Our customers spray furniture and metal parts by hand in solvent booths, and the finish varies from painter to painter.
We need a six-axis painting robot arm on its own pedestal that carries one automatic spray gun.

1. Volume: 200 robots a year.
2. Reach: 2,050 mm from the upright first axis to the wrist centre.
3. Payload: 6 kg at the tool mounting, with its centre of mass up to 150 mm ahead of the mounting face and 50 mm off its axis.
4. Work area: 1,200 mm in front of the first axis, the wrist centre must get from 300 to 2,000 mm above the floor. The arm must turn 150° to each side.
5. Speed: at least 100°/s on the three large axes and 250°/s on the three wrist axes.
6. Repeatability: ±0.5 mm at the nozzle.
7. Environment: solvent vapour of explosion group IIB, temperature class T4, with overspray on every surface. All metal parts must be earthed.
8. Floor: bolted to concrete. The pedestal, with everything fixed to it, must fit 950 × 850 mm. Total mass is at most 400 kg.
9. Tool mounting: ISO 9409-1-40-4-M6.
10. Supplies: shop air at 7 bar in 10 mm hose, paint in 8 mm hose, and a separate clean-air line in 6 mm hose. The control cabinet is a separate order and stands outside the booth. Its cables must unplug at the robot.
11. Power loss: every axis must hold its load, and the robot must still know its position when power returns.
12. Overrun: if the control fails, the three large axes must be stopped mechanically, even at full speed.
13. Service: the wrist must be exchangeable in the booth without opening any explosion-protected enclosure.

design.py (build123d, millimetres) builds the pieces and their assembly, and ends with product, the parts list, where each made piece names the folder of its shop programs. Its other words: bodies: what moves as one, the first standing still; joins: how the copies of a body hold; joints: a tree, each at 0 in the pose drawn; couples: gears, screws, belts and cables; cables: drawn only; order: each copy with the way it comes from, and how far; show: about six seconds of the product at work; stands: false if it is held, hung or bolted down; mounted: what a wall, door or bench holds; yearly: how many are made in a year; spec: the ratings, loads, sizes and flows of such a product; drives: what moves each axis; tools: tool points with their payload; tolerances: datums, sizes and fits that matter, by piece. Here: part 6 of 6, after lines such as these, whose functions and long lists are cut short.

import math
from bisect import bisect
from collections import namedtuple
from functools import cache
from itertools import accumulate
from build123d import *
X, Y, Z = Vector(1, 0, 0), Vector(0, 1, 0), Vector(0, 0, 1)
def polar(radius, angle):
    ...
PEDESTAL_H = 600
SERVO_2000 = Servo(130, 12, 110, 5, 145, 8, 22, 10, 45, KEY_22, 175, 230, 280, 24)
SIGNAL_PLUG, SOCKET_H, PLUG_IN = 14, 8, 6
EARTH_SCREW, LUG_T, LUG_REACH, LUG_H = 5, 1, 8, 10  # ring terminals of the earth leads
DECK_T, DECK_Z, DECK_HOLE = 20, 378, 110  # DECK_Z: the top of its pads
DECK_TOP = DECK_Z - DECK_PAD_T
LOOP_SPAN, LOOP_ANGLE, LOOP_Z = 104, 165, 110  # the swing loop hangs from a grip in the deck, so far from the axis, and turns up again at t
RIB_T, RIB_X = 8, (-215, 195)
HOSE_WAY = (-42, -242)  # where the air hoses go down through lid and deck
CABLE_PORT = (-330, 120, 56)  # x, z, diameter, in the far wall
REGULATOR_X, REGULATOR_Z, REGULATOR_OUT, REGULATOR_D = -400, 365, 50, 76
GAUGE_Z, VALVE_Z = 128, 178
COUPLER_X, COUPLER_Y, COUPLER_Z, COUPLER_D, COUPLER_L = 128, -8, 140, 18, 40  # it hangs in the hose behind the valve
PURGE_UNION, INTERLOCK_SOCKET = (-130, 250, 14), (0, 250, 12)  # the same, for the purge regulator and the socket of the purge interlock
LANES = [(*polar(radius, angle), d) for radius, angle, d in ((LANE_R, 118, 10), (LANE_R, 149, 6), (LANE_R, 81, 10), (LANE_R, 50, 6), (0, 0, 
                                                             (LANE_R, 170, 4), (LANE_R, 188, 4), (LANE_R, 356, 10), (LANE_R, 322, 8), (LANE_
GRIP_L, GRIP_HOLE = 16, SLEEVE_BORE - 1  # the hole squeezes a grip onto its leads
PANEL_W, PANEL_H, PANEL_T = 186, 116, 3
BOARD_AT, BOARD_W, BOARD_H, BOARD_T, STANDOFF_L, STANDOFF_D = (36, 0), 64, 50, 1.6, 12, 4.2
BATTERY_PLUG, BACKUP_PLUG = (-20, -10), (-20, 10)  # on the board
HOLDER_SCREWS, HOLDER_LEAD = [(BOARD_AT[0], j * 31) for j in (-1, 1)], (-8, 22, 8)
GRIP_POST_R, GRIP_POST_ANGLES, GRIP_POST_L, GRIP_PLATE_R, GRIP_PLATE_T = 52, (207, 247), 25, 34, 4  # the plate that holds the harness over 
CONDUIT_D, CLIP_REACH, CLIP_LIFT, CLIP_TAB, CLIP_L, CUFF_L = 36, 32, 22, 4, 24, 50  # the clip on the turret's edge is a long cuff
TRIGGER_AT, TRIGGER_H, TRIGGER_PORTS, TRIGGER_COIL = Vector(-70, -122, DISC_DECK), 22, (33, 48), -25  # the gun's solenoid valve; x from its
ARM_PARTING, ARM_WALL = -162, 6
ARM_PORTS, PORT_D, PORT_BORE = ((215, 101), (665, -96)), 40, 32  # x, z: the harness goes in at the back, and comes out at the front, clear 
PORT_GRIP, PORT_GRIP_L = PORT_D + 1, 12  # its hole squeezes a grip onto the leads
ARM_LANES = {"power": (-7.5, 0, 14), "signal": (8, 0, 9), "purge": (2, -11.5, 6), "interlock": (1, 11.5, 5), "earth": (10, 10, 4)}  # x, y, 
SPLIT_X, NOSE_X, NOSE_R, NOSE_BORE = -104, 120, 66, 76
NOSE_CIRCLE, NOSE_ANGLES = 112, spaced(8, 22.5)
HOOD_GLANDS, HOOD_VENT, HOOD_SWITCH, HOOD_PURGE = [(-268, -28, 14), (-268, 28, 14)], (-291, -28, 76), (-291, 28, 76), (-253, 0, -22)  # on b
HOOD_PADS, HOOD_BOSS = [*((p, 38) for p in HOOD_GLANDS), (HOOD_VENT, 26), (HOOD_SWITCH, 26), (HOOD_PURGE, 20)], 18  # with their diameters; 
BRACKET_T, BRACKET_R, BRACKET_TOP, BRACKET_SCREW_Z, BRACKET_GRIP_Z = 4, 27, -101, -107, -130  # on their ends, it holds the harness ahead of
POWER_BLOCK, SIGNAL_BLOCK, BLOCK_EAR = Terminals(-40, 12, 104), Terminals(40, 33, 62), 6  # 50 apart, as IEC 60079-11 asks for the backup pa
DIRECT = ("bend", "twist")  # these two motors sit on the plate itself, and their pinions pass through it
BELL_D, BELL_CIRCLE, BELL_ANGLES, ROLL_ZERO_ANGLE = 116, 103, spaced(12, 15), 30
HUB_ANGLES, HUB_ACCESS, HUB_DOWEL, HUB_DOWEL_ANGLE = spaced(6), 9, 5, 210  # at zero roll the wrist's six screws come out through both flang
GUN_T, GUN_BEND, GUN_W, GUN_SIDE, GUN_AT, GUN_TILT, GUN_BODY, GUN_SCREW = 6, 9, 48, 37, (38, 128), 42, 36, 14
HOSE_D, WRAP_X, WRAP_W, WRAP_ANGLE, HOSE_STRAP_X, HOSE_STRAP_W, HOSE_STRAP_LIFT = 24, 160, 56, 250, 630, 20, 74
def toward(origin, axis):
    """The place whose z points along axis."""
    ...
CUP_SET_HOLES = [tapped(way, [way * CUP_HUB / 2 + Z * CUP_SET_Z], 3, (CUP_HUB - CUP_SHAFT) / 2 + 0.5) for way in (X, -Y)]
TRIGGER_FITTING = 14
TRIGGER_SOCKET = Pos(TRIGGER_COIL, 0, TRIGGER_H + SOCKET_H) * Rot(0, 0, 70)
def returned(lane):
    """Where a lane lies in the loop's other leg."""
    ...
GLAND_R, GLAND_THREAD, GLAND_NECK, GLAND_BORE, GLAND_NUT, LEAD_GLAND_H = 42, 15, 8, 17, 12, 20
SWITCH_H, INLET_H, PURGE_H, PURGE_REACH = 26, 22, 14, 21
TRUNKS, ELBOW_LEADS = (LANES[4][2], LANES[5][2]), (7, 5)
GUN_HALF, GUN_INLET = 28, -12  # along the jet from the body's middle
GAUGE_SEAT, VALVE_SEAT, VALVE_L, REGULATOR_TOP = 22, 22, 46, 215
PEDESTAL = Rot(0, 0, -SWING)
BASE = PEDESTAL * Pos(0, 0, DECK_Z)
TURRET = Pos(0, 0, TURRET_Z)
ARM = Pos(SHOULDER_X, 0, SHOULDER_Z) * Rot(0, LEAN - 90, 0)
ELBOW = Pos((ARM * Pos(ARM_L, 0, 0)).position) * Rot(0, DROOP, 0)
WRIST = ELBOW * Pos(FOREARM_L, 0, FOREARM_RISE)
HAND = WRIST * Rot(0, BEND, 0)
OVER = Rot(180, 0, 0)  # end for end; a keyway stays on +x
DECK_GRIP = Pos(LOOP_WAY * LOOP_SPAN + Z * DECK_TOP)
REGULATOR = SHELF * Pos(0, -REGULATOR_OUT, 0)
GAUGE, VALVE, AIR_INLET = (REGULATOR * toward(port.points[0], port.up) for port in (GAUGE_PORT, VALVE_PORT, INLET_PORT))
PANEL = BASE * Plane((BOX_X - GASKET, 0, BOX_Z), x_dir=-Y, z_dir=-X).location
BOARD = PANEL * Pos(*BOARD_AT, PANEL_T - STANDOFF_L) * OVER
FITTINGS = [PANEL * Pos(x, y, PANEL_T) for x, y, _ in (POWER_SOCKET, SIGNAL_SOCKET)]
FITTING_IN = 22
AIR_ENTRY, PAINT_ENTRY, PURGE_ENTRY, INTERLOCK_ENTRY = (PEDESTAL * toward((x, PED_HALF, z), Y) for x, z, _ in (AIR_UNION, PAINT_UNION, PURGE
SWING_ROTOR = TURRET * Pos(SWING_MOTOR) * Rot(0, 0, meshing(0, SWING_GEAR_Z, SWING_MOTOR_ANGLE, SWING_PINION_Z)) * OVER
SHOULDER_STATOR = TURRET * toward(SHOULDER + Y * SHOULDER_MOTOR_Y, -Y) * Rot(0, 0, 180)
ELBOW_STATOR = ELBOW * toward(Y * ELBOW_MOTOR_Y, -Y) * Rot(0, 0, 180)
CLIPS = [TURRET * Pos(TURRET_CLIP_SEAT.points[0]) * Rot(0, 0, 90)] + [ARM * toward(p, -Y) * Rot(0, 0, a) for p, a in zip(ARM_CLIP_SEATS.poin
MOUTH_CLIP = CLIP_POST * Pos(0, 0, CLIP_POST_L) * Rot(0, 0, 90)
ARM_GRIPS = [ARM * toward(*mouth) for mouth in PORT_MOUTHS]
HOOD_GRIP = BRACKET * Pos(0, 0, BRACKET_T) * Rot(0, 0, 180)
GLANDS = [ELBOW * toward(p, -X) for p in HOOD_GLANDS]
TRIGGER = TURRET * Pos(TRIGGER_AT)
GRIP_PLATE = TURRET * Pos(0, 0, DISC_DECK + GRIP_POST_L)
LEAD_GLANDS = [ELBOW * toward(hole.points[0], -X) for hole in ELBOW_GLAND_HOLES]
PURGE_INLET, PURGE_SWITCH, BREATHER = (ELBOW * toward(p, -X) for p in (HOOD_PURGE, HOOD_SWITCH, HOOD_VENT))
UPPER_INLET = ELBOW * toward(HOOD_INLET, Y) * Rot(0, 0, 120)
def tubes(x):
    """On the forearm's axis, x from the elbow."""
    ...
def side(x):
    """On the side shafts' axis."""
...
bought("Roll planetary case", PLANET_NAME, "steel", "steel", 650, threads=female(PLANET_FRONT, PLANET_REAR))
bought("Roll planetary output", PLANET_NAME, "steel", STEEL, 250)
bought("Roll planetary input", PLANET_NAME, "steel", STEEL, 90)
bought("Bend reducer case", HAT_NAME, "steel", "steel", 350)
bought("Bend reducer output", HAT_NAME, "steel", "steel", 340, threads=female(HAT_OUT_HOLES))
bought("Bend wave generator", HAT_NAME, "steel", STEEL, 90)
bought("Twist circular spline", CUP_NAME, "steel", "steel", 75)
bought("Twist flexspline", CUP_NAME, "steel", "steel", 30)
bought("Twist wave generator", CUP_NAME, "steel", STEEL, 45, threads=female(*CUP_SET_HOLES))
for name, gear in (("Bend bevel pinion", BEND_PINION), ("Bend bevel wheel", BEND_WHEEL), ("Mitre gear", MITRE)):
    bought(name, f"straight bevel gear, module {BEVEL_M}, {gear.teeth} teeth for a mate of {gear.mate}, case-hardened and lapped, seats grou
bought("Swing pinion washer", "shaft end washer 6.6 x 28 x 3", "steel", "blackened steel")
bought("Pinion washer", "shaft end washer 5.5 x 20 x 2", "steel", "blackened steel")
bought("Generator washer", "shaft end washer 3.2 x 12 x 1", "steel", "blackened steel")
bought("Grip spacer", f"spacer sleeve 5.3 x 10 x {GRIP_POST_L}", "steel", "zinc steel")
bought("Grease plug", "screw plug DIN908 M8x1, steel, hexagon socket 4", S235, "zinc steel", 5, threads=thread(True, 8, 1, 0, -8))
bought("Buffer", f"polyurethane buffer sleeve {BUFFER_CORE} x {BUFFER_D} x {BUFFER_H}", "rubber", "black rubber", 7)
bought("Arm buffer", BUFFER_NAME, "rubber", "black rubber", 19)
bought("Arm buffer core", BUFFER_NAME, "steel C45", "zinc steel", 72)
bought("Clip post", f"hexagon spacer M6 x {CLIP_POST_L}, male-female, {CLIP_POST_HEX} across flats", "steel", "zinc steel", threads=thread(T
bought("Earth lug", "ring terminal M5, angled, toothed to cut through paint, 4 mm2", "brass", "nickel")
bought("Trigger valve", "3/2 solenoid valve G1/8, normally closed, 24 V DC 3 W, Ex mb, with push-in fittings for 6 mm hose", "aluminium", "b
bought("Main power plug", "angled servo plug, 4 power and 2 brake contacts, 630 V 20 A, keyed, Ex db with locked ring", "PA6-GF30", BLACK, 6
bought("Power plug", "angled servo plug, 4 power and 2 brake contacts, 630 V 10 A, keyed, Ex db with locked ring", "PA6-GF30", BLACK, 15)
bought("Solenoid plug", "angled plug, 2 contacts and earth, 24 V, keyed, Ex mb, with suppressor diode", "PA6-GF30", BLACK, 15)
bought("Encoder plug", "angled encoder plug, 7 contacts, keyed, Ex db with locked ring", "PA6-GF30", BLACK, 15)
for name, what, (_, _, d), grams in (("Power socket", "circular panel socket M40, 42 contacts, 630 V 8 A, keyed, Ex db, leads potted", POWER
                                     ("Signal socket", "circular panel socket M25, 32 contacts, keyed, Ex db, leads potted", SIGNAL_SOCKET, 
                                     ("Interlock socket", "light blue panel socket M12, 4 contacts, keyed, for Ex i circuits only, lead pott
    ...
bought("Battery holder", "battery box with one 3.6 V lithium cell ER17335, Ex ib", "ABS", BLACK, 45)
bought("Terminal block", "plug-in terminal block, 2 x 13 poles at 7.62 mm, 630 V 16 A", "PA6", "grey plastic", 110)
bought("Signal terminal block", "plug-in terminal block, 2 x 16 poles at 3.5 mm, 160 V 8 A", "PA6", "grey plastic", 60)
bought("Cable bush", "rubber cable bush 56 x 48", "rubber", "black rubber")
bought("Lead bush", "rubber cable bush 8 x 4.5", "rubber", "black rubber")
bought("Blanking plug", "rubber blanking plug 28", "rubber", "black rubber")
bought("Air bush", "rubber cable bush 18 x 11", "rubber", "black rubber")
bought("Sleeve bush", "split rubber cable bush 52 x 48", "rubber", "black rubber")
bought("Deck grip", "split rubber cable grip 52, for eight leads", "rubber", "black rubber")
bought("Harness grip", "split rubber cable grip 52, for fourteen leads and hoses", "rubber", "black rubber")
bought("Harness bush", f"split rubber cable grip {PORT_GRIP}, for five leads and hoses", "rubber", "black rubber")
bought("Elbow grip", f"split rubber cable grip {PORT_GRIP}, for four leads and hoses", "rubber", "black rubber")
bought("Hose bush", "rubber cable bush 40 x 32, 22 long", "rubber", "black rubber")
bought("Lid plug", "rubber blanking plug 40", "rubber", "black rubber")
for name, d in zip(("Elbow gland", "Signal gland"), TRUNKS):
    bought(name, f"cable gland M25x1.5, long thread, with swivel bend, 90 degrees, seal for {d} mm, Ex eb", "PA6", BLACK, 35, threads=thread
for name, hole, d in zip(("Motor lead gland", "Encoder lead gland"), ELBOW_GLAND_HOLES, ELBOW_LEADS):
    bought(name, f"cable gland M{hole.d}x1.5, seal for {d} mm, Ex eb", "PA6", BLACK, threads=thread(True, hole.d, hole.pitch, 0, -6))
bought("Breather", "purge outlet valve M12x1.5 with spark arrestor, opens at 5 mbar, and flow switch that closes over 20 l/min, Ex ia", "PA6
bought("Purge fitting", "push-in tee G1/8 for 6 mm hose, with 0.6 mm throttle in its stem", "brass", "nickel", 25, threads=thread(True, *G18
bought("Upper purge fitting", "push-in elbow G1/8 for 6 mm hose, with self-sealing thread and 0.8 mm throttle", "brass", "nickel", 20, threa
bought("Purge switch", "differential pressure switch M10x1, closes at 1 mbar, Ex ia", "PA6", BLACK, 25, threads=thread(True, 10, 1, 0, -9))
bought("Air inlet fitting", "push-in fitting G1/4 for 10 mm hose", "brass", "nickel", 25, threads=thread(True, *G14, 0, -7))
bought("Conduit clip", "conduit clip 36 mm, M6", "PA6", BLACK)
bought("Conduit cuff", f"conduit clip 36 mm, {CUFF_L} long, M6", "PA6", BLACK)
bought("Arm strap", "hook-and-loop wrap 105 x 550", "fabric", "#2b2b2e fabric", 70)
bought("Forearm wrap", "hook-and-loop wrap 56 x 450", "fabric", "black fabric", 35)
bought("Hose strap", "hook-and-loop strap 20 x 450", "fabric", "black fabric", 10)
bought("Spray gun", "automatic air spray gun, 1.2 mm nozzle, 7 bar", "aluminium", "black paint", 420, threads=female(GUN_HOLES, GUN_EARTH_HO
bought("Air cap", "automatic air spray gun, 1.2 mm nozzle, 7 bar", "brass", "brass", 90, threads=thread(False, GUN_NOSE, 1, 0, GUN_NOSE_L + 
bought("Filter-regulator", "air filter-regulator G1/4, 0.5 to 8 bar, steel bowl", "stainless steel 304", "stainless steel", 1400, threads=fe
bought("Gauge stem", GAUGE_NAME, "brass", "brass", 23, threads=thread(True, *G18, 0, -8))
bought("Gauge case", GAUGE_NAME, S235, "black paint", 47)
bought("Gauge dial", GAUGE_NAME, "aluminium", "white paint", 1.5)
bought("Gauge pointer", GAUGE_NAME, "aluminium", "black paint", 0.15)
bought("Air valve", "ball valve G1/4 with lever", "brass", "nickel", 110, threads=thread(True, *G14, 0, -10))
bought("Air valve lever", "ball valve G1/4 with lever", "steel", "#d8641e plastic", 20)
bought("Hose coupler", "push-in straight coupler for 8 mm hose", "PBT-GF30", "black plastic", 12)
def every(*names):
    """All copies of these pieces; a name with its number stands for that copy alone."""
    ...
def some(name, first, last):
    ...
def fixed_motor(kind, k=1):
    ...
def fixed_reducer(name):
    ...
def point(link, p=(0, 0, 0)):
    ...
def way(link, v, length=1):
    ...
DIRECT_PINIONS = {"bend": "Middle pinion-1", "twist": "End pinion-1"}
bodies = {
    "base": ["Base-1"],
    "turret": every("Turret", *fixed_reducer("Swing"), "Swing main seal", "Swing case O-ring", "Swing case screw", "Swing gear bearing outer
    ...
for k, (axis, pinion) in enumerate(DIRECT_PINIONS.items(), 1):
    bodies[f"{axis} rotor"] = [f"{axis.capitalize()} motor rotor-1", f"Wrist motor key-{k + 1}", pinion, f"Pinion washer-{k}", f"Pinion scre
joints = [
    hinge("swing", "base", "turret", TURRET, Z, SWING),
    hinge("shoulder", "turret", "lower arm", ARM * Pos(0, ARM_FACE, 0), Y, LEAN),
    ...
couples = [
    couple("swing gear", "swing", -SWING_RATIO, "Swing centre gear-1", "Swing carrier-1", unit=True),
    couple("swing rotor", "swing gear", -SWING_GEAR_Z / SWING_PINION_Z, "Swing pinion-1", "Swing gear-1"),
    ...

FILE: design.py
# Rated: the motor's rated torque through the gearing, at 0.9 (roll 0.8, bend and twist 0.6), or less where a strain wave reducer sets the limit
drives = [
    {"joint": "swing", "by": ["Main motor stator-1", "Main motor rotor-1"], "rated": 690, "peak": 2000, "speed": 150, "brake": True},
    {"joint": "shoulder", "by": ["Main motor stator-2", "Main motor rotor-2"], "rated": 860, "peak": 2500, "speed": 120, "brake": True},
    {"joint": "elbow", "by": ["Elbow motor stator-1", "Elbow motor rotor-1"], "rated": 345, "peak": 1000, "speed": 150, "brake": True},
    {"joint": "roll", "by": ["Roll motor stator-1", "Roll motor rotor-1"], "rated": 60, "peak": 120, "speed": 300, "brake": True},
    {"joint": "bend", "by": ["Bend motor stator-1", "Bend motor rotor-1"], "rated": 30, "peak": 60, "speed": 300, "brake": True, "with": "roll"},
    {"joint": "twist", "by": ["Twist motor stator-1", "Twist motor rotor-1"], "rated": 15, "peak": 30, "speed": 360, "brake": True, "with": "bend"},  # and with roll
]


def joined(how, *pairs):
    """Each pair is (copies, copy), or two lists that go together in order."""
    return [[a, b, how] for left, right in pairs for a, b in zip(every(left), every(right) if len(every(right)) > 1 else every(right) * len(every(left)))]


# A bearing ring or seal that is drawn at its nominal size is a light press (k5, K7) against a shoulder
joins = [
    *joined("weld", ("Pedestal rib", "Foot plate"), ("Pedestal rib", "Deck plate"), ("Near wall", "Foot plate"), ("Far wall", "Foot plate"), ("Near wall", "Deck plate"), ("Far wall", "Deck plate"),  # MAG fillets
            ("Near wall", "Far wall"), ("Deck pad", "Deck plate"), ("Lid rail-1", "Near wall"), ("Lid rail-2", "Far wall")),
    *joined("press", ("Base dowel", "Deck plate"), ("Cable bush", "Far wall"), ("Lead bush", "Connector plate"), ("Hose bush-1", "Deck plate"), ("Hose bush-2", "Lid half-1"), ("Lid plug", "Lid half-2"), ("Blanking plug", "Near wall"), ("Cable sleeve", "Base"), ("Standoff", "Connector plate"), ("Sleeve seal", "Turret"),
            ("Air bush", "Near wall"), ("Deck grip", "Deck plate"), ("Sleeve bush", "Cable sleeve"), ("Harness grip", "Grip plate"), ("Swing main seal", "Swing case"), ("Shoulder main seal", "Shoulder case"), ("Elbow main seal", "Elbow case"),
            ("Swing gear bearing outer", "Turret"), ("Swing gear bearing inner", "Swing gear"), ("Harness bush", "Lower arm"), ("Elbow grip-1", "Lower arm"), ("Elbow grip-2", "Grip bracket"),
            ("Plate dowel", "Elbow housing"), ("Hood dowel", "Elbow housing"), ("Tail bearing inner", "Roll tube"),
            ("Roll gear", "Roll tube"), ("Roll tube", "Roll hub"), ("Roll bearing inner", "Roll hub"), ("Roll bearing outer", "Roll bearing housing"), ("Roll seal", "Roll bearing housing"),
            ("Twist tube bearing outer-2", "Roll hub"), ("Twist tube bearing inner-1", "Twist gear-1"), ("Twist tube bearing inner-2", "Twist gear-2"), ("Pinion bearing inner", "Roll pinion"),
            ("Twist gear-2", "Twist tube"), ("Bend gear-2", "Bend tube"), ("Bend tube bearing inner-2", "Bend tube"),
            ("Block dowel", "Wrist housing"), ("Hub dowel", "Wrist housing"), ("Flexspline dowel", "Flange spindle"), ("Side bearing inner", "Hollow side shaft"),
            ("Needle bearing", "Hollow side shaft"), ("Bend side gear", "Hollow side shaft"), ("Bend bevel pinion", "Hollow side shaft"), ("Twist side gear", "Inner side shaft"),
            ("Inner shaft bearing outer", "Bend bevel pinion"), ("Inner shaft bearing inner", "Inner side shaft"), ("Mitre gear-1", "Inner side shaft"), ("Wheel bearing outer-2", "Wrist housing"), ("Wheel bearing inner", "Bend bevel wheel"),
            ("Idler bearing outer", "Bend bevel wheel"), ("Idler bearing inner", "Idler shaft"), ("Mitre gear-2", "Idler shaft"), ("Mitre gear-3", "Idler shaft"),
            ("Input bearing outer", "Input cartridge"), ("Input bearing inner", "Twist input shaft"), ("Mitre gear-4", "Twist input shaft"),
            ("Flange seal", "Flange cap"), ("Tool dowel", "Flange spindle"), ("Wrist motor key-1", "Roll motor rotor")),
    *joined("press", ("Tail bearing outer", "Elbow housing")),  # the floating bearing, a push fit in H7
    *joined("press", ("Solenoid plug", "Trigger valve")),  # pushed in and locked by its coupling ring
    *joined("snap", ("Wheel circlip", "Bend bevel wheel"), ("Twist circlip-1", "Twist tube"), ("Twist circlip-2", "Twist tube")),
    *joined("tie", ("Arm strap", "Lower arm"), ("Forearm wrap", "Forearm shell"), ("Hose strap", "Forearm shell")),
    *joined("glue", ("Chafe pad", "Shoulder cover"), ("Hood gasket", "Elbow housing"), ("Buffer", "Buffer core"), ("Gauge dial", "Gauge case")),
]
MOTOR_COPIES = [("Main", 1), ("Main", 2), ("Elbow", 1), ("Roll", 1), ("Bend", 1), ("Twist", 1)]
POWER_PLUG_COPIES = some("Main power plug", 1, 2) + some("Power plug", 1, 4)
for n, (kind, k) in enumerate(MOTOR_COPIES):
    joins += [[POWER_PLUG_COPIES[n], f"{kind} motor stator-{k}", "press"], [f"Encoder plug-{n + 1}", f"{kind} motor encoder-{k}", "press"]]  # pushed in and locked by their coupling rings


# ---------------------------------------------------------------- Order of assembly
def put(names, link=None, direction=Z, travel=60, **more):
    names = [names] if isinstance(names, str) else names
    step = {"put": [copy for name in names for copy in ([name] if name[0] == "@" else every(name))], **more}
    return {**step, "from": way(link, direction), "travel": travel} if link else step


def group(name, *steps):
    return {"group": name, "steps": list(steps)}


def rings(name, k=1):
    return [f"{name} inner-{k}", f"{name} outer-{k}"]


def whole_motor(kind, k=1):
    return [*fixed_motor(kind, k), f"{kind} motor rotor-{k}"]


def plugs(n):
    return put([POWER_PLUG_COPIES[n], f"Encoder plug-{n + 1}"], POWER_PLUGS[n], Z, 8)


def earth(lug, screw, travel=20):
    return [put(copy, EARTHS[lug - 1], Z, travel) for copy in (f"Earth lug-{lug}", f"Earth screw-{screw}")]


def mitre_seat(k):
    return [put(f"Mitre shim-{k}", MITRES[k - 1], -Z, 12), put(f"Mitre key-{k}", MITRES[k - 1], X, 4)]


def mitre_on(k):
    return [*mitre_seat(k), put(f"Mitre gear-{k}", MITRES[k - 1], -Z, 15)]


def key_inside(name, out):
    """A key that is laid in its seat through the back of the elbow."""
    return {"put": [name], "path": [way(tubes(0), X, 5), way(tubes(0), -Z, out)]}


def behind_flange(name, angles, back):
    """Screws that come in from the side, between the two flanges of the forearm."""
    return [{"put": [copy], "path": [way(tubes(0), Z, back), way(tubes(0), polar(1, a), 60)]} for copy, a in zip(every(name), angles)]


def wrist_motor(axis):
    """Each goes onto the plate by itself, and is turned until its pinion or key finds the way."""
    k = WRIST_AXES.index(axis)
    pinion = [put(DIRECT_PINIONS[axis], PLATE), put(f"Pinion washer-{k}", PLATE, Z, 10), put(f"Pinion screw-{k}", PLATE, Z, 30)] if axis in DIRECT else []
    return [group(f"{axis} motor", put(whole_motor(axis.capitalize())), put(f"Wrist motor key-{k + 1}", ROTORS[k + 3], X, 10), *pinion, plugs(k + 3)),
            put(f"@{axis} motor", PLATE, -Z), put(some("Wrist motor screw", 4 * k + 1, 4 * k + 4), PLATE, -Z, 20)]


def through_the_rib(name, port):
    """A nut that goes down the deck's rear opening and through the window of the rib."""
    return {"put": every(name), "path": [way(PEDESTAL, -Y, 180), way(PEDESTAL, -X, port[0] - CABLE_PORT[0]), way(PEDESTAL, Z, 400)]}


order = [
    put("Foot plate"), put("Pedestal rib", PEDESTAL), put("Deck plate", PEDESTAL), put("Deck pad", PEDESTAL), put("Near wall", PEDESTAL, -X - Y), put("Far wall", PEDESTAL, X + Y), put("Lid rail", PEDESTAL),
    put("Base dowel", PEDESTAL), put("Cable bush", PEDESTAL, Y, 20), put(["Blanking plug", "Air bush"], PEDESTAL, -Y, 20), put(["Air union", "Paint union", "Purge regulator", "Interlock socket"], PEDESTAL, Y, 30),
    put(["Air union nut", "Paint union nut"], PEDESTAL, -Y, 30), through_the_rib("Purge regulator nut", PURGE_UNION), through_the_rib("Interlock socket nut", INTERLOCK_SOCKET),
    *earth(1, 1), put("Hose bush-1", PEDESTAL, Z, 30),
    group("connector plate", put("Connector plate"), put("Standoff", PANEL, Z, 20), put(["Power socket", "Signal socket"], PANEL, Z, 30), put(["Power socket nut", "Signal socket nut"], PANEL, -Z, 30),
          put("Lead bush", PANEL, Z, 15), put("Earth lug-5", PANEL, Z, 15), put("Panel earth screw", PANEL, Z, 20), put("Earth lug-6", PANEL, -Z, 15), put("Earth nut", PANEL, -Z, 15),
          put("Battery board", BOARD, Z, 20), put("Board screw", BOARD, Z, 15), put("Battery holder", PANEL, Z, 20), put("Holder screw", PANEL, Z, 15)),
    group("base", put("Base"), put("Cable sleeve", BASE, Z, 30), put("Grease plug-2", BASE, Y, 30)),
    group("swing reducer", put([*fixed_reducer("Swing"), "Swing carrier", "Swing centre gear"]), put("Swing main seal", TURRET, -Z, 25), put("Main carrier O-ring-1", TURRET, -Z, 10), put("Swing case O-ring", TURRET), put("Swing gear", TURRET), put("Swing gear screw", TURRET, Z, 25), put(rings("Swing gear bearing"), TURRET, Z, 20)),
    group("swing axis", put("Turret"), put("Sleeve seal", TURRET, -Z, 80), put("@swing reducer", TURRET, -Z, 80), put("Swing case screw", TURRET, -Z),
          group("swing stop", put("Buffer core"), put("Buffer", TURRET, -Z, 25)), put("@swing stop", TURRET, -Z), put("Buffer nut", TURRET, X, 10), put("Buffer screw", TURRET, X, 40),
          put("@base", TURRET, -Z, 160), put("Swing carrier screw", TURRET, -Z, 200), put("Sleeve bush", TURRET, -Z, 180)),
    put("@swing axis", PEDESTAL, Z, 260), put("Base washer", PEDESTAL, Z, 20), put("Base bolt", PEDESTAL, Z, 50),
    {"put": ["Deck grip-1"], "path": [way(PEDESTAL, Z, 80), way(PEDESTAL, -X, 130)]},  # through the window, while the plate lies beside it on its leads
    put("Connector gasket", PANEL, Z, 20), put("@connector plate", PANEL, Z, 50), {"put": every("Panel screw"), "path": [way(PANEL, Z, 60), way(PEDESTAL, Z, 300)]},
    put("Lid half-1", PEDESTAL, -Y, 300), put("Lid half-2", PEDESTAL, Y, 300), put("Lid screw", PEDESTAL, Z, 25), put(["Hose bush-2", "Lid plug"], PEDESTAL, Z, 30), put("Service door", PEDESTAL, Y, 20), put("Door screw", PEDESTAL, Y, 20),
    group("swing motor", put(whole_motor("Main")), put("Main motor O-ring-1", SWING_ROTOR), put("Main motor key-1", SWING_ROTOR, X, 10), put("Swing pinion", SWING_ROTOR), put("Swing pinion washer", SWING_ROTOR, Z, 10), put("Swing pinion screw", SWING_ROTOR, Z, 25), plugs(0)),
    put("@swing motor", TURRET, Z, 340), put(some("Main motor screw", 1, 4), TURRET, Z, 30), put("Grease plug-1", TURRET, Z, 20), put("Motor guard", TURRET, Z, 320), put("Guard screw", TURRET, Z, 20),
    put("Trigger valve", TURRET, Z, 20), put("Trigger valve screw", TURRET, Z, 35), put("Solenoid plug", TURRET, Z, 10), *earth(2, 2), *earth(7, 5), put("Conduit cuff", TURRET, Z, 20), put("Clip screw-1", TURRET, Z, 20),
    put("Grip spacer", TURRET, Z, 20), put("Grip plate", TURRET, Z, 20), put("Grip screw", TURRET, Z, 45), put("Harness grip", TURRET, Z, 20),
    put("Clip post", TURRET, Z, 20), put("Conduit clip-3", TURRET, Z, 20), put("Clip screw-4", TURRET, Z, 20),
    group("shoulder reducer", put([*fixed_reducer("Shoulder"), "Shoulder carrier"]), put("Shoulder main seal", TURRET, -Y, 25), put("Main carrier O-ring-2", TURRET, -Y, 10), put("Shoulder case O-ring", TURRET, Y, 30)),
    put("@shoulder reducer", TURRET, -Y), put("Shoulder case screw", TURRET, -Y),
    group("shoulder motor", put(whole_motor("Main", 2)), put("Main motor O-ring-2", SHOULDER_STATOR), put("Main motor key-2", SHOULDER_STATOR, X, 10), put("Shoulder input gear", SHOULDER_STATOR), put("Input gear screw-1", SHOULDER_STATOR, Z, 90), plugs(1)),
    put(some("Grease plug", 3, 4), TURRET, Y, 80), put("@shoulder motor", TURRET, Y, 190), put(some("Main motor screw", 5, 8), TURRET, Y, 80),
    group("lower arm", put("Lower arm"), *[put([f"Arm buffer-{k}", f"Arm buffer core-{k}"], ARM, Y, 20) for k in (1, 2)], put("Arm buffer screw", ARM, Y, 50), put("Harness bush", ARM, Z, 20), put("Elbow grip-1", ARM, -Z, 20), put(some("Grease plug", 9, 10), ARM, -Y, 100), *earth(3, 3, 100)),
    put("@lower arm", ARM, -Y), put("Shoulder carrier screw", ARM, -Y, 120),
    group("elbow motor", put(whole_motor("Elbow")), put("Elbow motor O-ring", ELBOW_STATOR), put("Elbow motor key", ELBOW_STATOR, X, 10), put("Elbow input gear", ELBOW_STATOR), put("Input gear screw-2", ELBOW_STATOR, Z, 90), plugs(2)),
    group("elbow reducer", put([*fixed_reducer("Elbow"), "Elbow carrier"]), put("Elbow main seal", ELBOW, -Y, 25), put("Elbow carrier O-ring", ELBOW, -Y, 10), put("Elbow case O-ring", ELBOW, Y, 30)),
    group("elbow", put("Elbow housing"), put(rings("Tail bearing"), ELBOW, -X, 100), put(["Plate dowel", "Hood dowel"], ELBOW, -X, 20), put("@elbow reducer", ELBOW, -Y), put("Elbow case screw", ELBOW, -Y),
          put(some("Grease plug", 5, 6), ELBOW, Y, 90), put("@elbow motor", ELBOW, Y, 190), put("Elbow motor screw", ELBOW, Y, 90), put("Grease plug-11", ELBOW, -Y, 20), put("Grease plug-12", ELBOW, Z, 20),
          put(["Motor lead gland", "Encoder lead gland"], ELBOW, -X, 20), put(["Terminal block", "Signal terminal block"], ELBOW, -X, 20), put("Terminal screw", ELBOW, -X, 20), *earth(4, 4)),
    put("@elbow", ELBOW, Y), put("Elbow carrier screw", ARM, -Y, 120),

    group("spindle", put("Flange spindle"), put("Tool dowel", HAND, X, 15), put("Flexspline dowel", HAND, -X, 15), group("flange cap", put("Flange cap"), put("Flange seal", HAND, X, 15)), put("@flange cap", HAND, -X, 30), put(rings("Flange bearing"), HAND, -X, 30),
          put("Flange housing", HAND, -X, 30), put("Short cap screw", HAND, X, 25), put("Bearing retainer", HAND, -X, 40), put("Twist flexspline", HAND, -X, 40), put("Retainer screw", HAND, -X, 50)),
    # Input shaft and bend wheel each take one bearing on the bench; a sleeve presses the other home by both its rings, with the shaft's end on the anvil
    group("input shaft", put("Twist input shaft"), put(rings("Input bearing", 2), HAND, -X, 40)),
    group("twist input", put("Input cartridge"), put("@input shaft", HAND, X, 40), put(rings("Input bearing"), HAND, -X, 15), *mitre_on(4),
          put("Twist wave generator", HAND, X, 20), put("Generator washer", HAND, X, 10), put("Generator screw", HAND, X, 15), *[put(f"Generator set screw-{k}", CUP, hole.up, 25) for k, hole in enumerate(CUP_SET_HOLES, 1)]),
    group("hand", put("Hand"), put("@twist input", HAND, X), put("Cartridge screw", HAND, -Y, 30), put("Twist circular spline", HAND, X, 20), put("@spindle", HAND, X, 30), put("Flange cap screw", HAND, X, 70),
          put(["Grease plug-14", "Grease screw-1"], HAND, -Y, 30), put("Grease screw-2", HAND, Y, 15)),
    group("idler", put("Idler shaft"), put(rings("Idler bearing", 2), WRIST, Y, 20), *mitre_on(2)),
    group("bend wheel", put("Bend bevel wheel"), put("Wheel shim-1", WRIST, -Y, 50), put(rings("Wheel bearing"), WRIST, -Y, 40), put("@idler", WRIST, Y, 50), put(rings("Idler bearing"), WRIST, -Y, 20), *mitre_seat(3)),

    group("rear block", put("Shaft block-1"), put("Side wave washer", WRIST, -X, 15), put(rings("Side bearing"), WRIST, -X, 15)),
    group("front block", put("Shaft block-2"), put("Pinion shim", WRIST, X, 15), put(rings("Side bearing", 2), WRIST, X, 15)),
    group("side shafts", put("Hollow side shaft"), put("Needle bearing", WRIST, -X, 20), put("@rear block", WRIST, -X, 50), put("@front block", WRIST, X, 40),
          put("Side shaft key", side(0), X, 8), put("Bend side gear", WRIST, -X, 30), put("Bend bevel pinion", WRIST, X, 30), put(rings("Inner shaft bearing"), WRIST, X, 15),
          group("inner shaft", put("Inner side shaft"), put("Inner shaft key", side(0), X, 8), put("Twist side gear", WRIST, -X, 25)), put("@inner shaft", WRIST, -X, 330), *mitre_on(1)),
    group("bend tube", put("Bend tube"), put("Bend key-2", tubes(0), X, 8), put("Bend gear-2", WRIST, X, 30), put(rings("Bend tube bearing", 2), WRIST, X, 15)),
    group("twist tube", put("Twist tube"), put("Twist key-2", tubes(0), X, 8), group("front twist gear", put("Twist gear-2"), put(rings("Twist tube bearing", 2), WRIST, -X, 15)), put("@front twist gear", WRIST, X, 40), put("Twist circlip-2", WRIST, X, 10)),
    group("roll tube", put("Roll tube"), put("Roll key-2", tubes(0), X, 8)),
    group("roll bearing", put("Roll bearing housing"), put("Roll seal", WRIST, X, 15), put(rings("Roll bearing"), WRIST, -X, 30)),
    group("wrist", put("Wrist housing"), put("Block dowel", WRIST, Y, 20), put("Hub dowel", WRIST, -X, 20),
          put("@bend wheel", WRIST, Y), put(rings("Wheel bearing", 2), WRIST, -Y, 35), put("Wheel shim-2", WRIST, -Y, 30), put("Wheel key", WHEEL, X, 8),
          put(["Bend reducer case", "Bend reducer output"], WRIST, -Y, 90), put("Bend case screw", WRIST, -Y, 40), put("Bend wave generator", WRIST, -Y, 30), put("Wheel circlip", WRIST, -Y, 20), put("Mitre gear-3", WRIST, -Y, 15),
          put("@hand", WRIST, -Y, 90), put("Hand screw", WRIST, -Y),
          put("@side shafts", WRIST, Y, 40), put("Block screw", WRIST, Y, 25), put("Wrist gasket", WRIST, Y), put("Gear cover", WRIST, Y), put("Gear cover screw", WRIST, Y, 50), put("Grease plug-8", WRIST, Y, 20),
          put("Grease plug-13", WRIST, -Y, 20), *earth(11, 9, 80), *earth(12, 10, 30), put("Wrist shroud", WRIST, -Y, 20), put("Shroud screw", WRIST, -Y, 25)),
    group("forearm", put("Roll hub"), put("@roll bearing", WRIST, -X, 40), put("Roll retainer", WRIST, -X, 20), put("Roll retainer screw", WRIST, -X, 25), put("@roll tube", WRIST, -X, 70),
          put("Forearm shell", WRIST, -X, 850), *behind_flange("Bearing housing screw", BELL_ANGLES, -25), put("@twist tube", WRIST, X, 900), put("@bend tube", WRIST, X, 920)),
    put("@forearm", ELBOW, X, 250), *behind_flange("Forearm screw", NOSE_ANGLES, 30),
    key_inside("Roll key-1", 80), put("Roll gear", ELBOW, -X, 90),
    group("roll pinion", put("Roll pinion"), put(rings("Pinion bearing"), ELBOW, -X, 15), put(rings("Pinion bearing", 2), ELBOW, X, 15)), put("@roll pinion", ELBOW, -X, 100),
    key_inside("Twist key-1", 60), group("rear twist gear", put("Twist gear-1"), put(rings("Twist tube bearing"), ELBOW, X, 15)), put("@rear twist gear", ELBOW, -X, 70), put("Twist circlip-1", ELBOW, -X, 40),
    key_inside("Bend key-1", 40), put("Bend gear-1", ELBOW, -X, 30), put(rings("Bend tube bearing"), ELBOW, -X, 15),
    group("planetary", put([f"Roll planetary {part}" for part in ("case", "output", "input")]), put("Pinion key", OUTPUTS[0], X, 8)),
    group("motor plate", put("Motor plate"), put("Wave washer", PLATE, Z, 15), put("Grease plug-7", PLATE, -Z, 15), put("@planetary", PLATE, -Z), put("Planetary screw", PLATE, Z, 25)),
    put("@motor plate", ELBOW, -X, 80), put("Plate screw", ELBOW, -X, 30), *wrist_motor("twist"), *wrist_motor("bend"), *wrist_motor("roll"),
    put("@wrist", WRIST, X, 70), *behind_flange("Roll hub screw", HUB_ANGLES, -70),  # it comes off again the same way, with the hood shut
    *earth(9, 7), *earth(10, 8),
    group("hood", put("Motor hood"), put(["Elbow gland", "Signal gland", "Purge fitting", "Purge switch", "Breather"], ELBOW, -X, 40), put("Upper purge fitting", ELBOW, Y, 20),
          put("Grip bracket", ELBOW, -X, 10), put("Bracket screw", ELBOW, -X, 20), put("Elbow grip-2", ELBOW, -X, 16)),  # wired while it stands off; the trunks then curl into their loops
    put("Hood gasket", ELBOW, -X, 220), put("@hood", ELBOW, -X, 220), put("Hood screw", ELBOW, -X, 240),
    put(["Shoulder gasket", "Elbow gasket"], ARM, -Y, 20), put(["Shoulder cover", "Elbow cover"], ARM, -Y, 20), put("Hub cover screw", ARM, -Y, 20), put("Chafe pad", ARM, -Y, 10),
    put(some("Conduit clip", 1, 2), ARM, -Y, 20), put(some("Clip screw", 2, 3), ARM, -Y, 20), put(["Arm strap", "Forearm wrap", "Hose strap"], in_place="wound"),
    put("Gun bracket", HAND, X, 20), put("Tool screw", HAND, X, 25), put(["Spray gun", "Air cap"], HAND, -Y, 40), put("Gun screw", HAND, Y, 25), *earth(8, 6),
    group("regulator", put("Filter-regulator"), put(["Gauge stem", "Gauge case", "Gauge dial", "Gauge pointer"], REGULATOR, -Y, 20), put(["Air valve", "Air valve lever"], REGULATOR, X, 20), put("Air inlet fitting", REGULATOR, Y, 20),
          put("Regulator shelf", REGULATOR, -Z, 20), put("Regulator screw", REGULATOR, -Z, 20)),
    put("@regulator", PEDESTAL, -Y, 20), put("Shelf screw", PEDESTAL, -Y, 20), put("Hose coupler", PEDESTAL, X, 20),
]


# ---------------------------------------------------------------- Harness and hoses
def cable(d, finish, *legs):
    """Each leg is (body, link, points); a point may give its heading as a fourth value."""
    stations = [(body, Vector(point(link, p[:3])), way(link, p[3]) if len(p) > 3 else None) for body, link, points in legs for p in points]
    spots = [spot for _, spot, _ in stations]
    onward = [(b - a).normalized() for a, b in zip(spots, spots[1:])]
    headings = [list((a + b).normalized()) for a, b in zip([onward[0], *onward], [*onward, onward[-1]])]
    return {"d": d, "finish": finish, "through": [[body, list(spot), given or heading] for (body, spot, given), heading in zip(stations, headings)]}


def bent(radius, *corners):
    """Points with their headings, from corner to corner along straights and bends of this radius."""
    corners = [Vector(c) for c in corners]
    ways = [(b - a).normalized() for a, b in zip(corners, corners[1:])]
    points = [(corners[0], ways[0])]
    for corner, before, after in zip(corners[1:], ways, ways[1:]):
        half = math.radians(before.get_angle(after)) / 2
        reach, sag = radius * math.tan(half), radius / math.cos(half) - radius
        points += [(corner - before * reach, before), (corner + (after - before).normalized() * sag, (before + after).normalized()), (corner + after * reach, after)]
    points.append((corners[-1], ways[-1]))
    return [(*p, heading) for k, (p, heading) in enumerate(points) if k == 0 or (p - points[k - 1][0]).length > 1]


def seen(link, place, p=(0, 0, 0)):
    """A point of place, in link's coordinates."""
    return (link.inverse() * place * Pos(p)).position


def bundle(link, points, bodies, first, last):
    """The sections of a bundle, with z along it. Their x twists evenly from that of the place first to that of last; each half goes with one of the two bodies."""
    spots, ways = [Vector(point(link, p[:3])) for p in points], [Vector(way(link, p[3])) for p in points]
    sides = [Vector(way(first, X))]
    for before, after in zip(ways, ways[1:]):
        sides.append(sides[-1] - (before + after) * (sides[-1].dot(after) / (1 + before.dot(after))))
    twist, run = sides[-1].get_signed_angle(Vector(way(last, X)), ways[-1]), [0, *accumulate((b - a).length for a, b in zip(spots, spots[1:]))]
    return [(bodies[2 * s > run[-1]], Plane(p, x_dir=x, z_dir=z).location * Rot(0, 0, twist * s / run[-1])) for p, x, z, s in zip(spots, sides, ways, run)]


def in_bundle(sections, x, y):
    return [(body, place, [(x, y, 0, Z)]) for body, place in sections]


BUNDLE_R = 50  # three diameters on the inside of each bend
# Behind the connector plate its leads lie in a coil round the rising harness, which lets the plate come out by 200 mm
COIL_START, COIL_END = Vector(-30, 80, 96), seen(BASE, DECK_GRIP)
SERVICE_COIL = bundle(BASE, bent(BUNDLE_R, COIL_START, (80, 80, 96), (80, -80, 84), (-72, -80, 68), COIL_END + Z * 62, COIL_END + Z * 5), ("base", "base"), BASE * toward(COIL_START, X) * Rot(0, 0, -150), DECK_GRIP)
# The harness is clamped on each side of each joint. Free between the grips: 820 mm at the shoulder, which needs 730 at most, and 700 mm at the elbow, which needs 590
SHOULDER_START, ARM_ENTRY = Vector(-8, -40, 225), ARM_GRIPS[0] * OVER
SHOULDER_LOOP = bundle(TURRET, bent(BUNDLE_R, SHOULDER_START, (-8, -40, 400), (-84, -106, 400), (-84, -106, 216), (-182, -150, 216), seen(TURRET, ARM_ENTRY, -Z * 146), seen(TURRET, ARM_ENTRY, -Z * 5)),
                       ("turret", "lower arm"), TURRET * Pos(SHOULDER_START) * Rot(0, 0, 200), ARM_ENTRY)
ARM_RUN = bundle(ARM, bent(BUNDLE_R, seen(ARM, ARM_ENTRY, Z * PORT_GRIP_L), *[(x, ARM_PARTING, 0) for x, _ in ARM_PORTS], seen(ARM, ARM_GRIPS[1], -Z * PORT_GRIP_L)), ("lower arm", "lower arm"), ARM_ENTRY, ARM_GRIPS[1])
# To reach at both limits, the elbow's loop stands out of the arm's front by one bend
ELBOW_LOOP = bundle(ELBOW, bent(BUNDLE_R, seen(ELBOW, ARM_GRIPS[1], Z * 5), seen(ELBOW, ARM_GRIPS[1], Z * 62), (196, -52, 58), (176, -30, -176), (40, -8, -176), seen(ELBOW, HOOD_GRIP, -Z * 80), seen(ELBOW, HOOD_GRIP, -Z * PORT_GRIP_L)),
                    ("lower arm", "forearm"), ARM_GRIPS[1], HOOD_GRIP)


def in_the_sleeve(lane):
    """The rising leg of the swing loop, which hangs free from the turret's grip."""
    x, y, _ = LANES[lane]
    return [("base", Pos(x, y, 0), [(0, 0, LOOP_Z, Z)]), ("turret", GRIP_PLATE * Pos(x, y, GRIP_PLATE_T), [(0, 0, -GRIP_L - 2, Z), (0, 0, 3, Z)])]


def up_the_sleeve(lane, fitting, nudge, finish, *legs):
    """From the back of a socket round the coil, down through the deck's grip, round the loop and up the swing axis: 1 m between the grips for 170 degrees each way."""
    (x, y, d), (u, v, _) = LANES[lane], returned(lane)
    there = DECK_GRIP.position + (u, v)
    low = LOOP_Z - math.hypot(there.X - x, there.Y - y) / 2
    falling = [(there.X, there.Y, DECK_TOP - DECK_T, -Z), *bent(LOOP_Z - low, (there.X, there.Y, LOOP_Z), (there.X, there.Y, low), (x, y, low), (x, y, LOOP_Z))[:-1]]
    return cable(d, finish, ("base", FITTINGS[fitting], [(*nudge, -FITTING_IN, -Z)]), *in_bundle(SERVICE_COIL, u, -v), ("base", Pos(), falling), *in_the_sleeve(lane), *legs)


def from_the_wall(entry, lane, drop):
    """From a fitting in the far wall, under the swing loop and up the swing axis."""
    start, low = seen(PEDESTAL, entry, -Z * FITTING_IN), seen(PEDESTAL, Pos(*LANES[lane][:2], LOOP_Z - drop))
    return [("base", PEDESTAL, bent(40, start, start - Y * 70, (low.X, 110, low.Z), low, low + Z * drop)[:-1]), *in_the_sleeve(lane)]


def into_plug(body, place, d=SIGNAL_PLUG):
    return body, place, [(1.5 * d, 0, 0.55 * d, -X)]


def at_plug(place, out=0, link=ELBOW, d=SIGNAL_PLUG):
    """So far ahead of a plug's mouth."""
    return seen(link, place, (1.5 * d + out, 0, 0.55 * d))


def to_the_hood(name, radius, *corners):
    """Over the shoulder, through the lower arm and over the elbow, then from the hood's grip round these corners."""
    x, y, _ = ARM_LANES[name]
    return [*in_bundle(SHOULDER_LOOP + ARM_RUN + ELBOW_LOOP, x, y), on_elbow(radius, seen(ELBOW, HOOD_GRIP, (x, y, 3)), seen(ELBOW, HOOD_GRIP, (x, y, 20)), *corners)]


def on_elbow(radius, *corners):
    return "forearm", ELBOW, bent(radius, *corners)


def trunk(name, lane, k, nudge, block, radius):
    """From the base to its terminal block; radius: of the turn that lets the hood come off."""
    (_, y, z), x, shift = HOOD_GLANDS[k], SERVICE_LOOP_X, math.copysign(TRUNKS[k] / 2 + 2, block.y)
    corner, mouth = (seen(ELBOW, GLANDS[k], (along, 0, GLAND_R + GLAND_NECK)) for along in (0, GLAND_R + GLAND_NUT + 3))
    loop = [(x + dx, y + shift * (90 - a) / 180 - shift, z - radius + dz, Vector(dz, 0, -dx)) for a in range(90, -271, -45) for dx, dz in [polar(radius, a)]]
    return up_the_sleeve(lane, k, nudge, "black rubber", *to_the_hood(name, GLAND_R, (mouth.X, y, BRACKET_GRIP_Z), corner, (HOOD_GLANDS[k][0] + HOOD_BOSS, y, z)), ("forearm", ELBOW, [*loop, (BLOCK_FACE, block.y, z, X)]))


def at_gland(k, out):
    return seen(ELBOW, LEAD_GLANDS[k], Z * out)


def battery_pair(side, finish):
    """One pole: from the battery box to the board, and from the board to the signal socket."""
    (x, y, _), off = HOLDER_LEAD, 1.25 * side
    into, out = ((px + off, py, BOARD_T) for px, py in (BATTERY_PLUG, BACKUP_PLUG))
    return [cable(1.6, finish, ("base", PANEL, [(BOARD_AT[0] - 19.5, y + off, 18, -X), (x, y + off, PANEL_T + 4, -Z), (x, y + off, -22, -Z), (4, 16 + off, -34)]), ("base", BOARD, [(*into, -Z)])),
            cable(1.6, finish, ("base", BOARD, [(*out, Z), (*out[:2], 20, Z)]), ("base", FITTINGS[1], [(34, -4 + off, -56), (8, -4 + off, -FITTING_IN, Z)]))]


def at_lug(link, k, out=0):
    return seen(link, EARTHS[k - 1], (LUG_REACH, 0, LUG_H + out))


def into_lug(body, k):
    return body, EARTHS[k - 1], [(LUG_REACH, 0, LUG_H, -Z)]


def to_mouth(radius, y, z, reach, *corners):
    """Round these corners and into the conduit; y, z: its place there; reach: of the last straight."""
    end = CONDUIT_MOUTH + (0, y, z)
    return "turret", TURRET, bent(radius, *corners, end + X * reach, end)


def over_grip(lane, up):
    return seen(TURRET, GRIP_PLATE, (*LANES[lane][:2], GRIP_PLATE_T + 5 + up))


def at_valve(k, up=0):
    return TRIGGER_AT + (TRIGGER_PORTS[k], 0, TRIGGER_H + TRIGGER_FITTING + up)


def through_clip(body, clip, length=CLIP_L):
    return body, clip, [(-CLIP_REACH, CLIP_L / 2 - along, CLIP_LIFT, -Y) for along in (0, length)]


def beside_arm(*points):
    return "lower arm", ARM, [(x, CONDUIT_Y, z) for x, z in points]


def air_hose(lane, finish, aside, hanging, *legs):
    """It hangs from the regulator, arches into the lid, and comes up the swing axis from under the deck."""
    (x, y, d), down = LANES[lane], Pos(HOSE_WAY[0] + aside, HOSE_WAY[1], 0)
    arch = [*bent(33, (0, -66, PEDESTAL_H + 24), (0, -66, PEDESTAL_H + 57), (0, 0, PEDESTAL_H + 57), (0, 0, DECK_Z - 40))]
    return cable(d, finish, ("base", REGULATOR, hanging), ("base", PEDESTAL * down, arch), ("base", Pos(x, y, 0), [(12 + aside, -180, LOOP_Z + 20), (6 + aside, -75, LOOP_Z - 65, Y)]), *in_the_sleeve(lane), *legs)


BLOCK_FACE, BLOCK_TOP, SERVICE_LOOP_X = SPLIT_X - 22, POWER_BLOCK.z + POWER_BLOCK.length / 2, -177
CONDUIT_Y, CONDUIT_MOUTH = -234, seen(TURRET, MOUTH_CLIP, (-CLIP_REACH, -CLIP_L / 2 - 4, CLIP_LIFT))
WRAP = tubes(WRAP_X) * Rot(0, 0, WRAP_ANGLE) * Pos(WRAP_LIFT, 0, 0)
EARTH_GREEN, INTERLOCK_BLUE = "#7ab020 plastic", "#6fb4e8 plastic"
HOSE_TAIL = (64, 10, -128)
HOSE_TAIL_WAY = Vector(-0.4, 0, -1)
SWITCH_SIDE, SWITCH_FOOT, VENT_SIDE = seen(ELBOW, PURGE_SWITCH, (0, 14, 18)), seen(ELBOW, PURGE_SWITCH, (14, 0, 18)), seen(ELBOW, BREATHER, (0, -15, 18))
TEE_FOOT, TEE_SIDE = (seen(ELBOW, PURGE_INLET, side * PURGE_REACH + Z * PURGE_H) for side in (X, -Y))

# Supply, from the cabinet outside the booth (400 V three-phase, 5 kVA, six servo drives and a 24 V 10 A unit), to the two sockets in the base and the one in the pedestal's wall:
#   motor power, 565 V DC link, one drive a motor: swing and shoulder 4 A rated, 12 A peak, on 4 x 1.5 mm2 leads of their own, two contacts a phase; elbow 2 A, 6 A peak, and
#     roll, bend and twist 0.9 A, 2.7 A peak, in the 14 mm power trunk (0.75 mm2 cores) to the terminal block (25 of 26 poles), then a 7 mm lead each; PE runs with every lead
#   earth: from the power socket to studs on connector plate, deck and turret, from there to one in the lower arm and through the conduit to the gun, and by the power trunk to one in the elbow; two flexible leads join forearm to wrist and wrist to hand
#   brakes, 24 V, 3 A in all: one brake relay an axis, a pair in each motor's power lead
#   trigger valve, 24 V, 0.13 A: a fused output, through the power socket (39 of 42 contacts) and a 4 mm lead of its own
#   encoders, 5 V, 0.15 A each, and RS-485 to their drives, which also carries each winding's temperature: swing and shoulder on 6 mm leads,
#     the others in the 9 mm signal trunk to the signal terminal block (28 of 32 poles), then a 5 mm lead each
#   encoder backup, 3.6 V less 0.3, under 1 mA, limited to 36 mA: battery box, battery board, signal socket (27 of 32 contacts), one screened pair in each encoder lead;
#     until the hood is purged, a relay in the cabinet parts all other cores of both trunks from their supplies
#   purge interlock, two intrinsically safe inputs of 8 V and 8 mA: their own socket, and their own light blue 5 mm lead without a joint, which never enters the hood;
#     one pair ends at the purge switch, and the other runs on to the flow switch in the outlet
#   stop: buttons, booth door, enabling switch and purge interlock are a two-channel circuit in the cabinet, which takes the torque off all six drives, drops the brakes and lets the trigger valve shut the gun
# Air: the shop's 7 bar comes to the air union and the regulator; atomising air runs straight to the gun, fan air through the ball valve, and trigger air through the trigger valve, to lift the gun's needle
# Purge: clean air has a line and a sealed 3 bar regulator of its own. Two throttles let 30 l/min into the hood, under the terminals and beside the motors, and the outlet holds it 5 mbar over the booth.
#   The cabinet powers nothing in the hood until pressure and an outflow over 20 l/min have both stood for six minutes: 120 l, twelve changes of its 10 l.
#   It cuts all of it, and starts again, when either switch opens; with no outflow for two seconds it also shuts off the air
cables = [
    up_the_sleeve(0, 0, (-2, 0), "black rubber", into_plug("turret", POWER_PLUGS[0], SERVO_2000.plug)),
    up_the_sleeve(1, 1, (-2, 8), "black rubber", into_plug("turret", SIGNAL_PLUGS[0])),
    up_the_sleeve(2, 0, (-13, -3), "black rubber", ("turret", TURRET, bent(32, over_grip(2, 0), over_grip(2, 30), (4, 78, 220), *[at_plug(POWER_PLUGS[1], out, TURRET, SERVO_2000.plug) for out in (50, 0)]))),
    up_the_sleeve(3, 1, (-8, -2), "black rubber", ("turret", TURRET, [(23, 32, 144), (31, 100, 196), (55, 170, 236)]), into_plug("turret", SIGNAL_PLUGS[1])),
    trunk("power", 4, 0, (2, -12), POWER_BLOCK, 42),
    trunk("signal", 5, 1, (4, 2), SIGNAL_BLOCK, 36),
    cable(ELBOW_LEADS[0], "black rubber", on_elbow(23, (-118, -30, BLOCK_TOP - POWER_BLOCK.length), (-118, -30, -68), at_gland(0, 72), at_gland(0, -44), at_plug(POWER_PLUGS[2], 32), at_plug(POWER_PLUGS[2]))),
    cable(ELBOW_LEADS[1], "black rubber", on_elbow(16, (BLOCK_FACE, 50, 8), (-146, 50, 8), at_gland(1, 42), at_gland(1, -32), at_plug(SIGNAL_PLUGS[2], 25), at_plug(SIGNAL_PLUGS[2]))),
    cable(7, "black rubber", on_elbow(22, (BLOCK_FACE, -32, 56), (-170, -32, 56), (-178, 48, 62), at_plug(POWER_PLUGS[3], 27), at_plug(POWER_PLUGS[3]))),
    cable(5, "black rubber", on_elbow(16, (-118, 48, BLOCK_TOP), (-118, 48, 95), at_plug(SIGNAL_PLUGS[3], 115), at_plug(SIGNAL_PLUGS[3]))),
    cable(7, "black rubber", on_elbow(22, (-118, -47, BLOCK_TOP), (-118, -47, 80), (-130, -70, 130), at_plug(POWER_PLUGS[4], 27), at_plug(POWER_PLUGS[4]))),
    cable(5, "black rubber", on_elbow(16, (BLOCK_FACE, 32, 44), (-190, 32, 44), (-190, -50, 56), at_plug(SIGNAL_PLUGS[4], 18), at_plug(SIGNAL_PLUGS[4]))),
    cable(7, "black rubber", on_elbow(22, (-112, POWER_BLOCK.y + 15, 36), (-112, 2, 36), at_plug(POWER_PLUGS[5], 25), at_plug(POWER_PLUGS[5]))),
    cable(5, "black rubber", on_elbow(16, (-118, 32, BLOCK_TOP), (-118, 32, 90), at_plug(SIGNAL_PLUGS[5], 40), at_plug(SIGNAL_PLUGS[5]))),
    cable(LANES[12][2], INTERLOCK_BLUE, *from_the_wall(INTERLOCK_ENTRY, 12, 76), *to_the_hood("interlock", 16, (-260, 0, -146), (SWITCH_FOOT.X, 0, -100), (SWITCH_FOOT.X, 0, 22), SWITCH_FOOT - Z * 14, SWITCH_FOOT)),
    cable(4, INTERLOCK_BLUE, on_elbow(12, SWITCH_SIDE, VENT_SIDE)),
    *battery_pair(-1, "red plastic"), *battery_pair(1, "black plastic"),
    cable(4, EARTH_GREEN, ("base", BASE, bent(13, seen(BASE, FITTINGS[0], (-8, -15, -FITTING_IN)), seen(BASE, FITTINGS[0], (-8, -15, -FITTING_IN - 14)), at_lug(BASE, 6, 23), at_lug(BASE, 6)))),
    cable(4, EARTH_GREEN, ("base", BASE, bent(20, at_lug(BASE, 5), at_lug(BASE, 5, 110), (-318, -30, 50), at_lug(BASE, 1, 40), at_lug(BASE, 1)))),  # long enough for the plate to come out
    up_the_sleeve(7, 0, (12, 10), EARTH_GREEN, ("turret", TURRET, bent(13, over_grip(7, 0), over_grip(7, 16), (-46, -26, 132), (-80, -36, 132), at_lug(TURRET, 2, 40), at_lug(TURRET, 2)))),
    cable(4, EARTH_GREEN, ("turret", TURRET, bent(13, at_lug(TURRET, 2), at_lug(TURRET, 2, 20), (-40, -70, 140), (-16, -60, 146), (-14, -58, 170))), *in_bundle(SHOULDER_LOOP + ARM_RUN[:1], *ARM_LANES["earth"][:2]),
          ("lower arm", ARM, bent(20, seen(ARM, ARM_ENTRY, (*ARM_LANES["earth"][:2], 18)), seen(ARM, ARM_ENTRY, (*ARM_LANES["earth"][:2], 26)), (220, -188, 20), at_lug(ARM, 3, 36), at_lug(ARM, 3)))),
    cable(4, EARTH_GREEN, on_elbow(13, (BLOCK_FACE, -42, -34), (-143, -42, -34), (-143, -40, -70), at_lug(ELBOW, 4, 20), at_lug(ELBOW, 4))),
    cable(4, EARTH_GREEN, to_mouth(13, -3, -11, 30, at_lug(TURRET, 7), at_lug(TURRET, 7, 50), (-10, -100, 146))),  # the gun's lead goes into the conduit
    cable(4, EARTH_GREEN, ("flange", GUN, [(-56, 0, GUN_INLET + 4, Z)]), into_lug("flange", 8)),  # and comes out of the sleeve
    # From forearm to wrist, in a loop that half a turn of roll draws round the flanges either way; and from wrist to hand, under the shroud
    cable(4, EARTH_GREEN, ("forearm", WRIST, bent(20, at_lug(WRIST, 9), at_lug(WRIST, 9, 28), (-416, -95, -100), (-396, -95, -100))),
          ("wrist", WRIST, bent(20, (-373, -95, -100), (-353, -95, -100), at_lug(WRIST, 10, 28), at_lug(WRIST, 10)))),
    cable(4, EARTH_GREEN, ("wrist", WRIST, bent(12, at_lug(WRIST, 11), at_lug(WRIST, 11, 58), (-30, -42, 0))), ("hand", WRIST, bent(12, (-10, -42, 0), at_lug(WRIST, 12, 13.5), at_lug(WRIST, 12)))),
    up_the_sleeve(8, 0, (17, -4), "black rubber", ("turret", TURRET, [(-32, -40, 128), (-52, -66, 120)]), into_plug("turret", TRIGGER * TRIGGER_SOCKET)),
    cable(10, "#3a3a3c rubber", ("base", AIR_ENTRY, [(0, 0, -FITTING_IN, -Z)]), ("base", PEDESTAL, [(-370, 0, DECK_TOP)]), ("base", AIR_INLET, [(0, 0, INLET_H + 24, -Z), (0, 0, INLET_H, -Z)])),  # air supply
    cable(LANES[13][2], "black plastic", *from_the_wall(PURGE_ENTRY, 13, 88), *to_the_hood("purge", 30, (TEE_FOOT.X, 0, -118), TEE_FOOT)),  # purge air
    cable(6, "black plastic", on_elbow(30, TEE_SIDE, TEE_SIDE + Y * 70, *[seen(ELBOW, UPPER_INLET, (PURGE_REACH + out, 0, PURGE_H)) for out in (140, 0)])),  # and on to the upper inlet
    cable(6, "#c8ccc8 plastic", to_mouth(19, -10, -4, 48, at_valve(0), at_valve(0, 26), (8, -108, 146))),  # trigger air
    # Paint, up the swing axis and into the conduit; from there to the gun the four hoses are drawn as their conduit and sleeve
    cable(LANES[6][2], "white plastic", ("base", PAINT_ENTRY, [(0, 0, -FITTING_IN, -Z)]), ("base", PEDESTAL, [(-280, 20, 205), (RIB_X[0], -110, 130), (-70, -130, 60), (-12, -66, 60, Y)]), *in_the_sleeve(6),
          to_mouth(25, 7, -6, 42, over_grip(6, 0), over_grip(6, 18))),
    cable(CONDUIT_D, "#a39a90 plastic", ("turret", TURRET, [(*CONDUIT_MOUTH, -X), (*(CONDUIT_MOUTH - X * (CLIP_L + 8)), -X), (-136, -98, 168), (-166, -150, 128), (-132, -198, 104), (-70, -204, 98, X)]), through_clip("turret", CLIPS[0], CUFF_L),
          beside_arm((-124, 84), (-138, 12), (-94, -51), (-17, -67), (75, -50)), through_clip("lower arm", CLIPS[1]), beside_arm((280, 4), (394, -11)), through_clip("lower arm", CLIPS[2]),
          beside_arm((570, -11), (644, 47), (712, 67), (777, 48), (816, -2), (822, -95)), ("forearm", ELBOW, [(68, -170, 178)]), ("forearm", WRAP, [(0, 0, -10, Z), (0, 0, WRAP_W, Z)])),
    # From the strap the sleeve bows out on the far side of the wrist: about 1200 mm to the gun, of which the whole ranges of roll, bend and twist together need 960
    cable(HOSE_D, "black rubber", ("forearm", WRAP, [(0, 0, WRAP_W, Z)]), ("forearm", ELBOW, [(345, -45, 288), (450, -12, 286)]), ("forearm", tubes(HOSE_STRAP_X), [(-HOSE_STRAP_LIFT, 0, HOSE_STRAP_W / 2, Z)]),
          ("wrist", WRIST, [(-362, 56, 68), (-310, 200, 54), (-238, 336, 46), (-130, 362, 46), (-46, 280, 48), (-12, 150, 58), (50, 52, 46)]), ("hand", WRIST, [(96, 18, -10), (92, 10, -75)]), ("flange", WRIST, [(*HOSE_TAIL, HOSE_TAIL_WAY)])),
    cable(HOSE_D - 2, "#ff4a1c plastic", ("flange", WRIST, [(*HOSE_TAIL, HOSE_TAIL_WAY)]), ("flange", GUN, [(-GUN_BODY / 2 - 8, 0, GUN_INLET, X)])),
    air_hose(9, "#3a3a3c rubber", 0, [(0, 0, REGULATOR_TOP, Z), (45, 0, 250), (112, 4, 218), (178, 8, 140), (272, 14, 106), (340, 24, 160)], to_mouth(31, -3, 7, 64, over_grip(9, 0), over_grip(9, 46))),  # atomising air
    air_hose(10, "black rubber", -10, [(VALVE_SEAT + VALVE_L, 0, VALVE_Z, X), *[(COUPLER_X + along, COUPLER_Y, COUPLER_Z, X) for along in (0, COUPLER_L)], (268, 2, 96), (328, 14, 160)], to_mouth(25, 7, 4, 52, over_grip(10, 0), over_grip(10, 30))),  # fan air
    air_hose(11, "#c8ccc8 plastic", 9, [(REGULATOR_D / 2 + 14, 0, 20, X), (170, 4, 4), (285, 8, -24), (348, 12, 20), (362, 20, 150)],
             ("turret", TURRET, bent(19, over_grip(11, 0), over_grip(11, 6), (31, 9, 148), (31, -104, 138), at_valve(1, 26), at_valve(1)))),  # to the trigger valve
]

product = {
    "name": "Six-axis painting robot",
    "yearly": 200,
    "pieces": pieces,
    "bodies": bodies,
    "joins": joins,
    "joints": joints,
    "couples": couples,
    "drives": drives,
    "tools": [{"on": "Flange spindle-1", "at": point(TOOL), "payload_kg": 6}],
    "cables": cables,
    "order": order,
    # Flexspline, retainer and spindle are screwed together on their spigot; the three dowel holes are then drilled and reamed through all, and the set stays together
    "tolerances": {"together": [["Bearing retainer", "Flange spindle"]]},
    "stands": False,
    "mounted": ["Foot plate-1"],
    "show": [
        {"move": {"swing": 45, "shoulder": 35, "elbow": 35, "twist": 90}, "seconds": 1.2},
        {"move": {"swing": -40}, "seconds": 1.2},
        {"move": {"shoulder": 55, "elbow": 58, "twist": 0}, "seconds": 0.6},
        {"move": {"swing": 45, "roll": -45}, "seconds": 1.2},
        {"move": {"shoulder": 40, "elbow": 50, "roll": 0}, "seconds": 0.5},
        {"move": {"shoulder": 20, "elbow": 25, "bend": -135}, "seconds": 0.8},
        {"move": {"swing": 0, "shoulder": 0, "elbow": 0, "bend": 0}, "seconds": 1.1},
    ],
    "spec": {"grams": 360000},  # estimate: 200 kg for the arm, 160 kg for the pedestal; air and paint run in hoses and bought units only, so no flows are listed
}
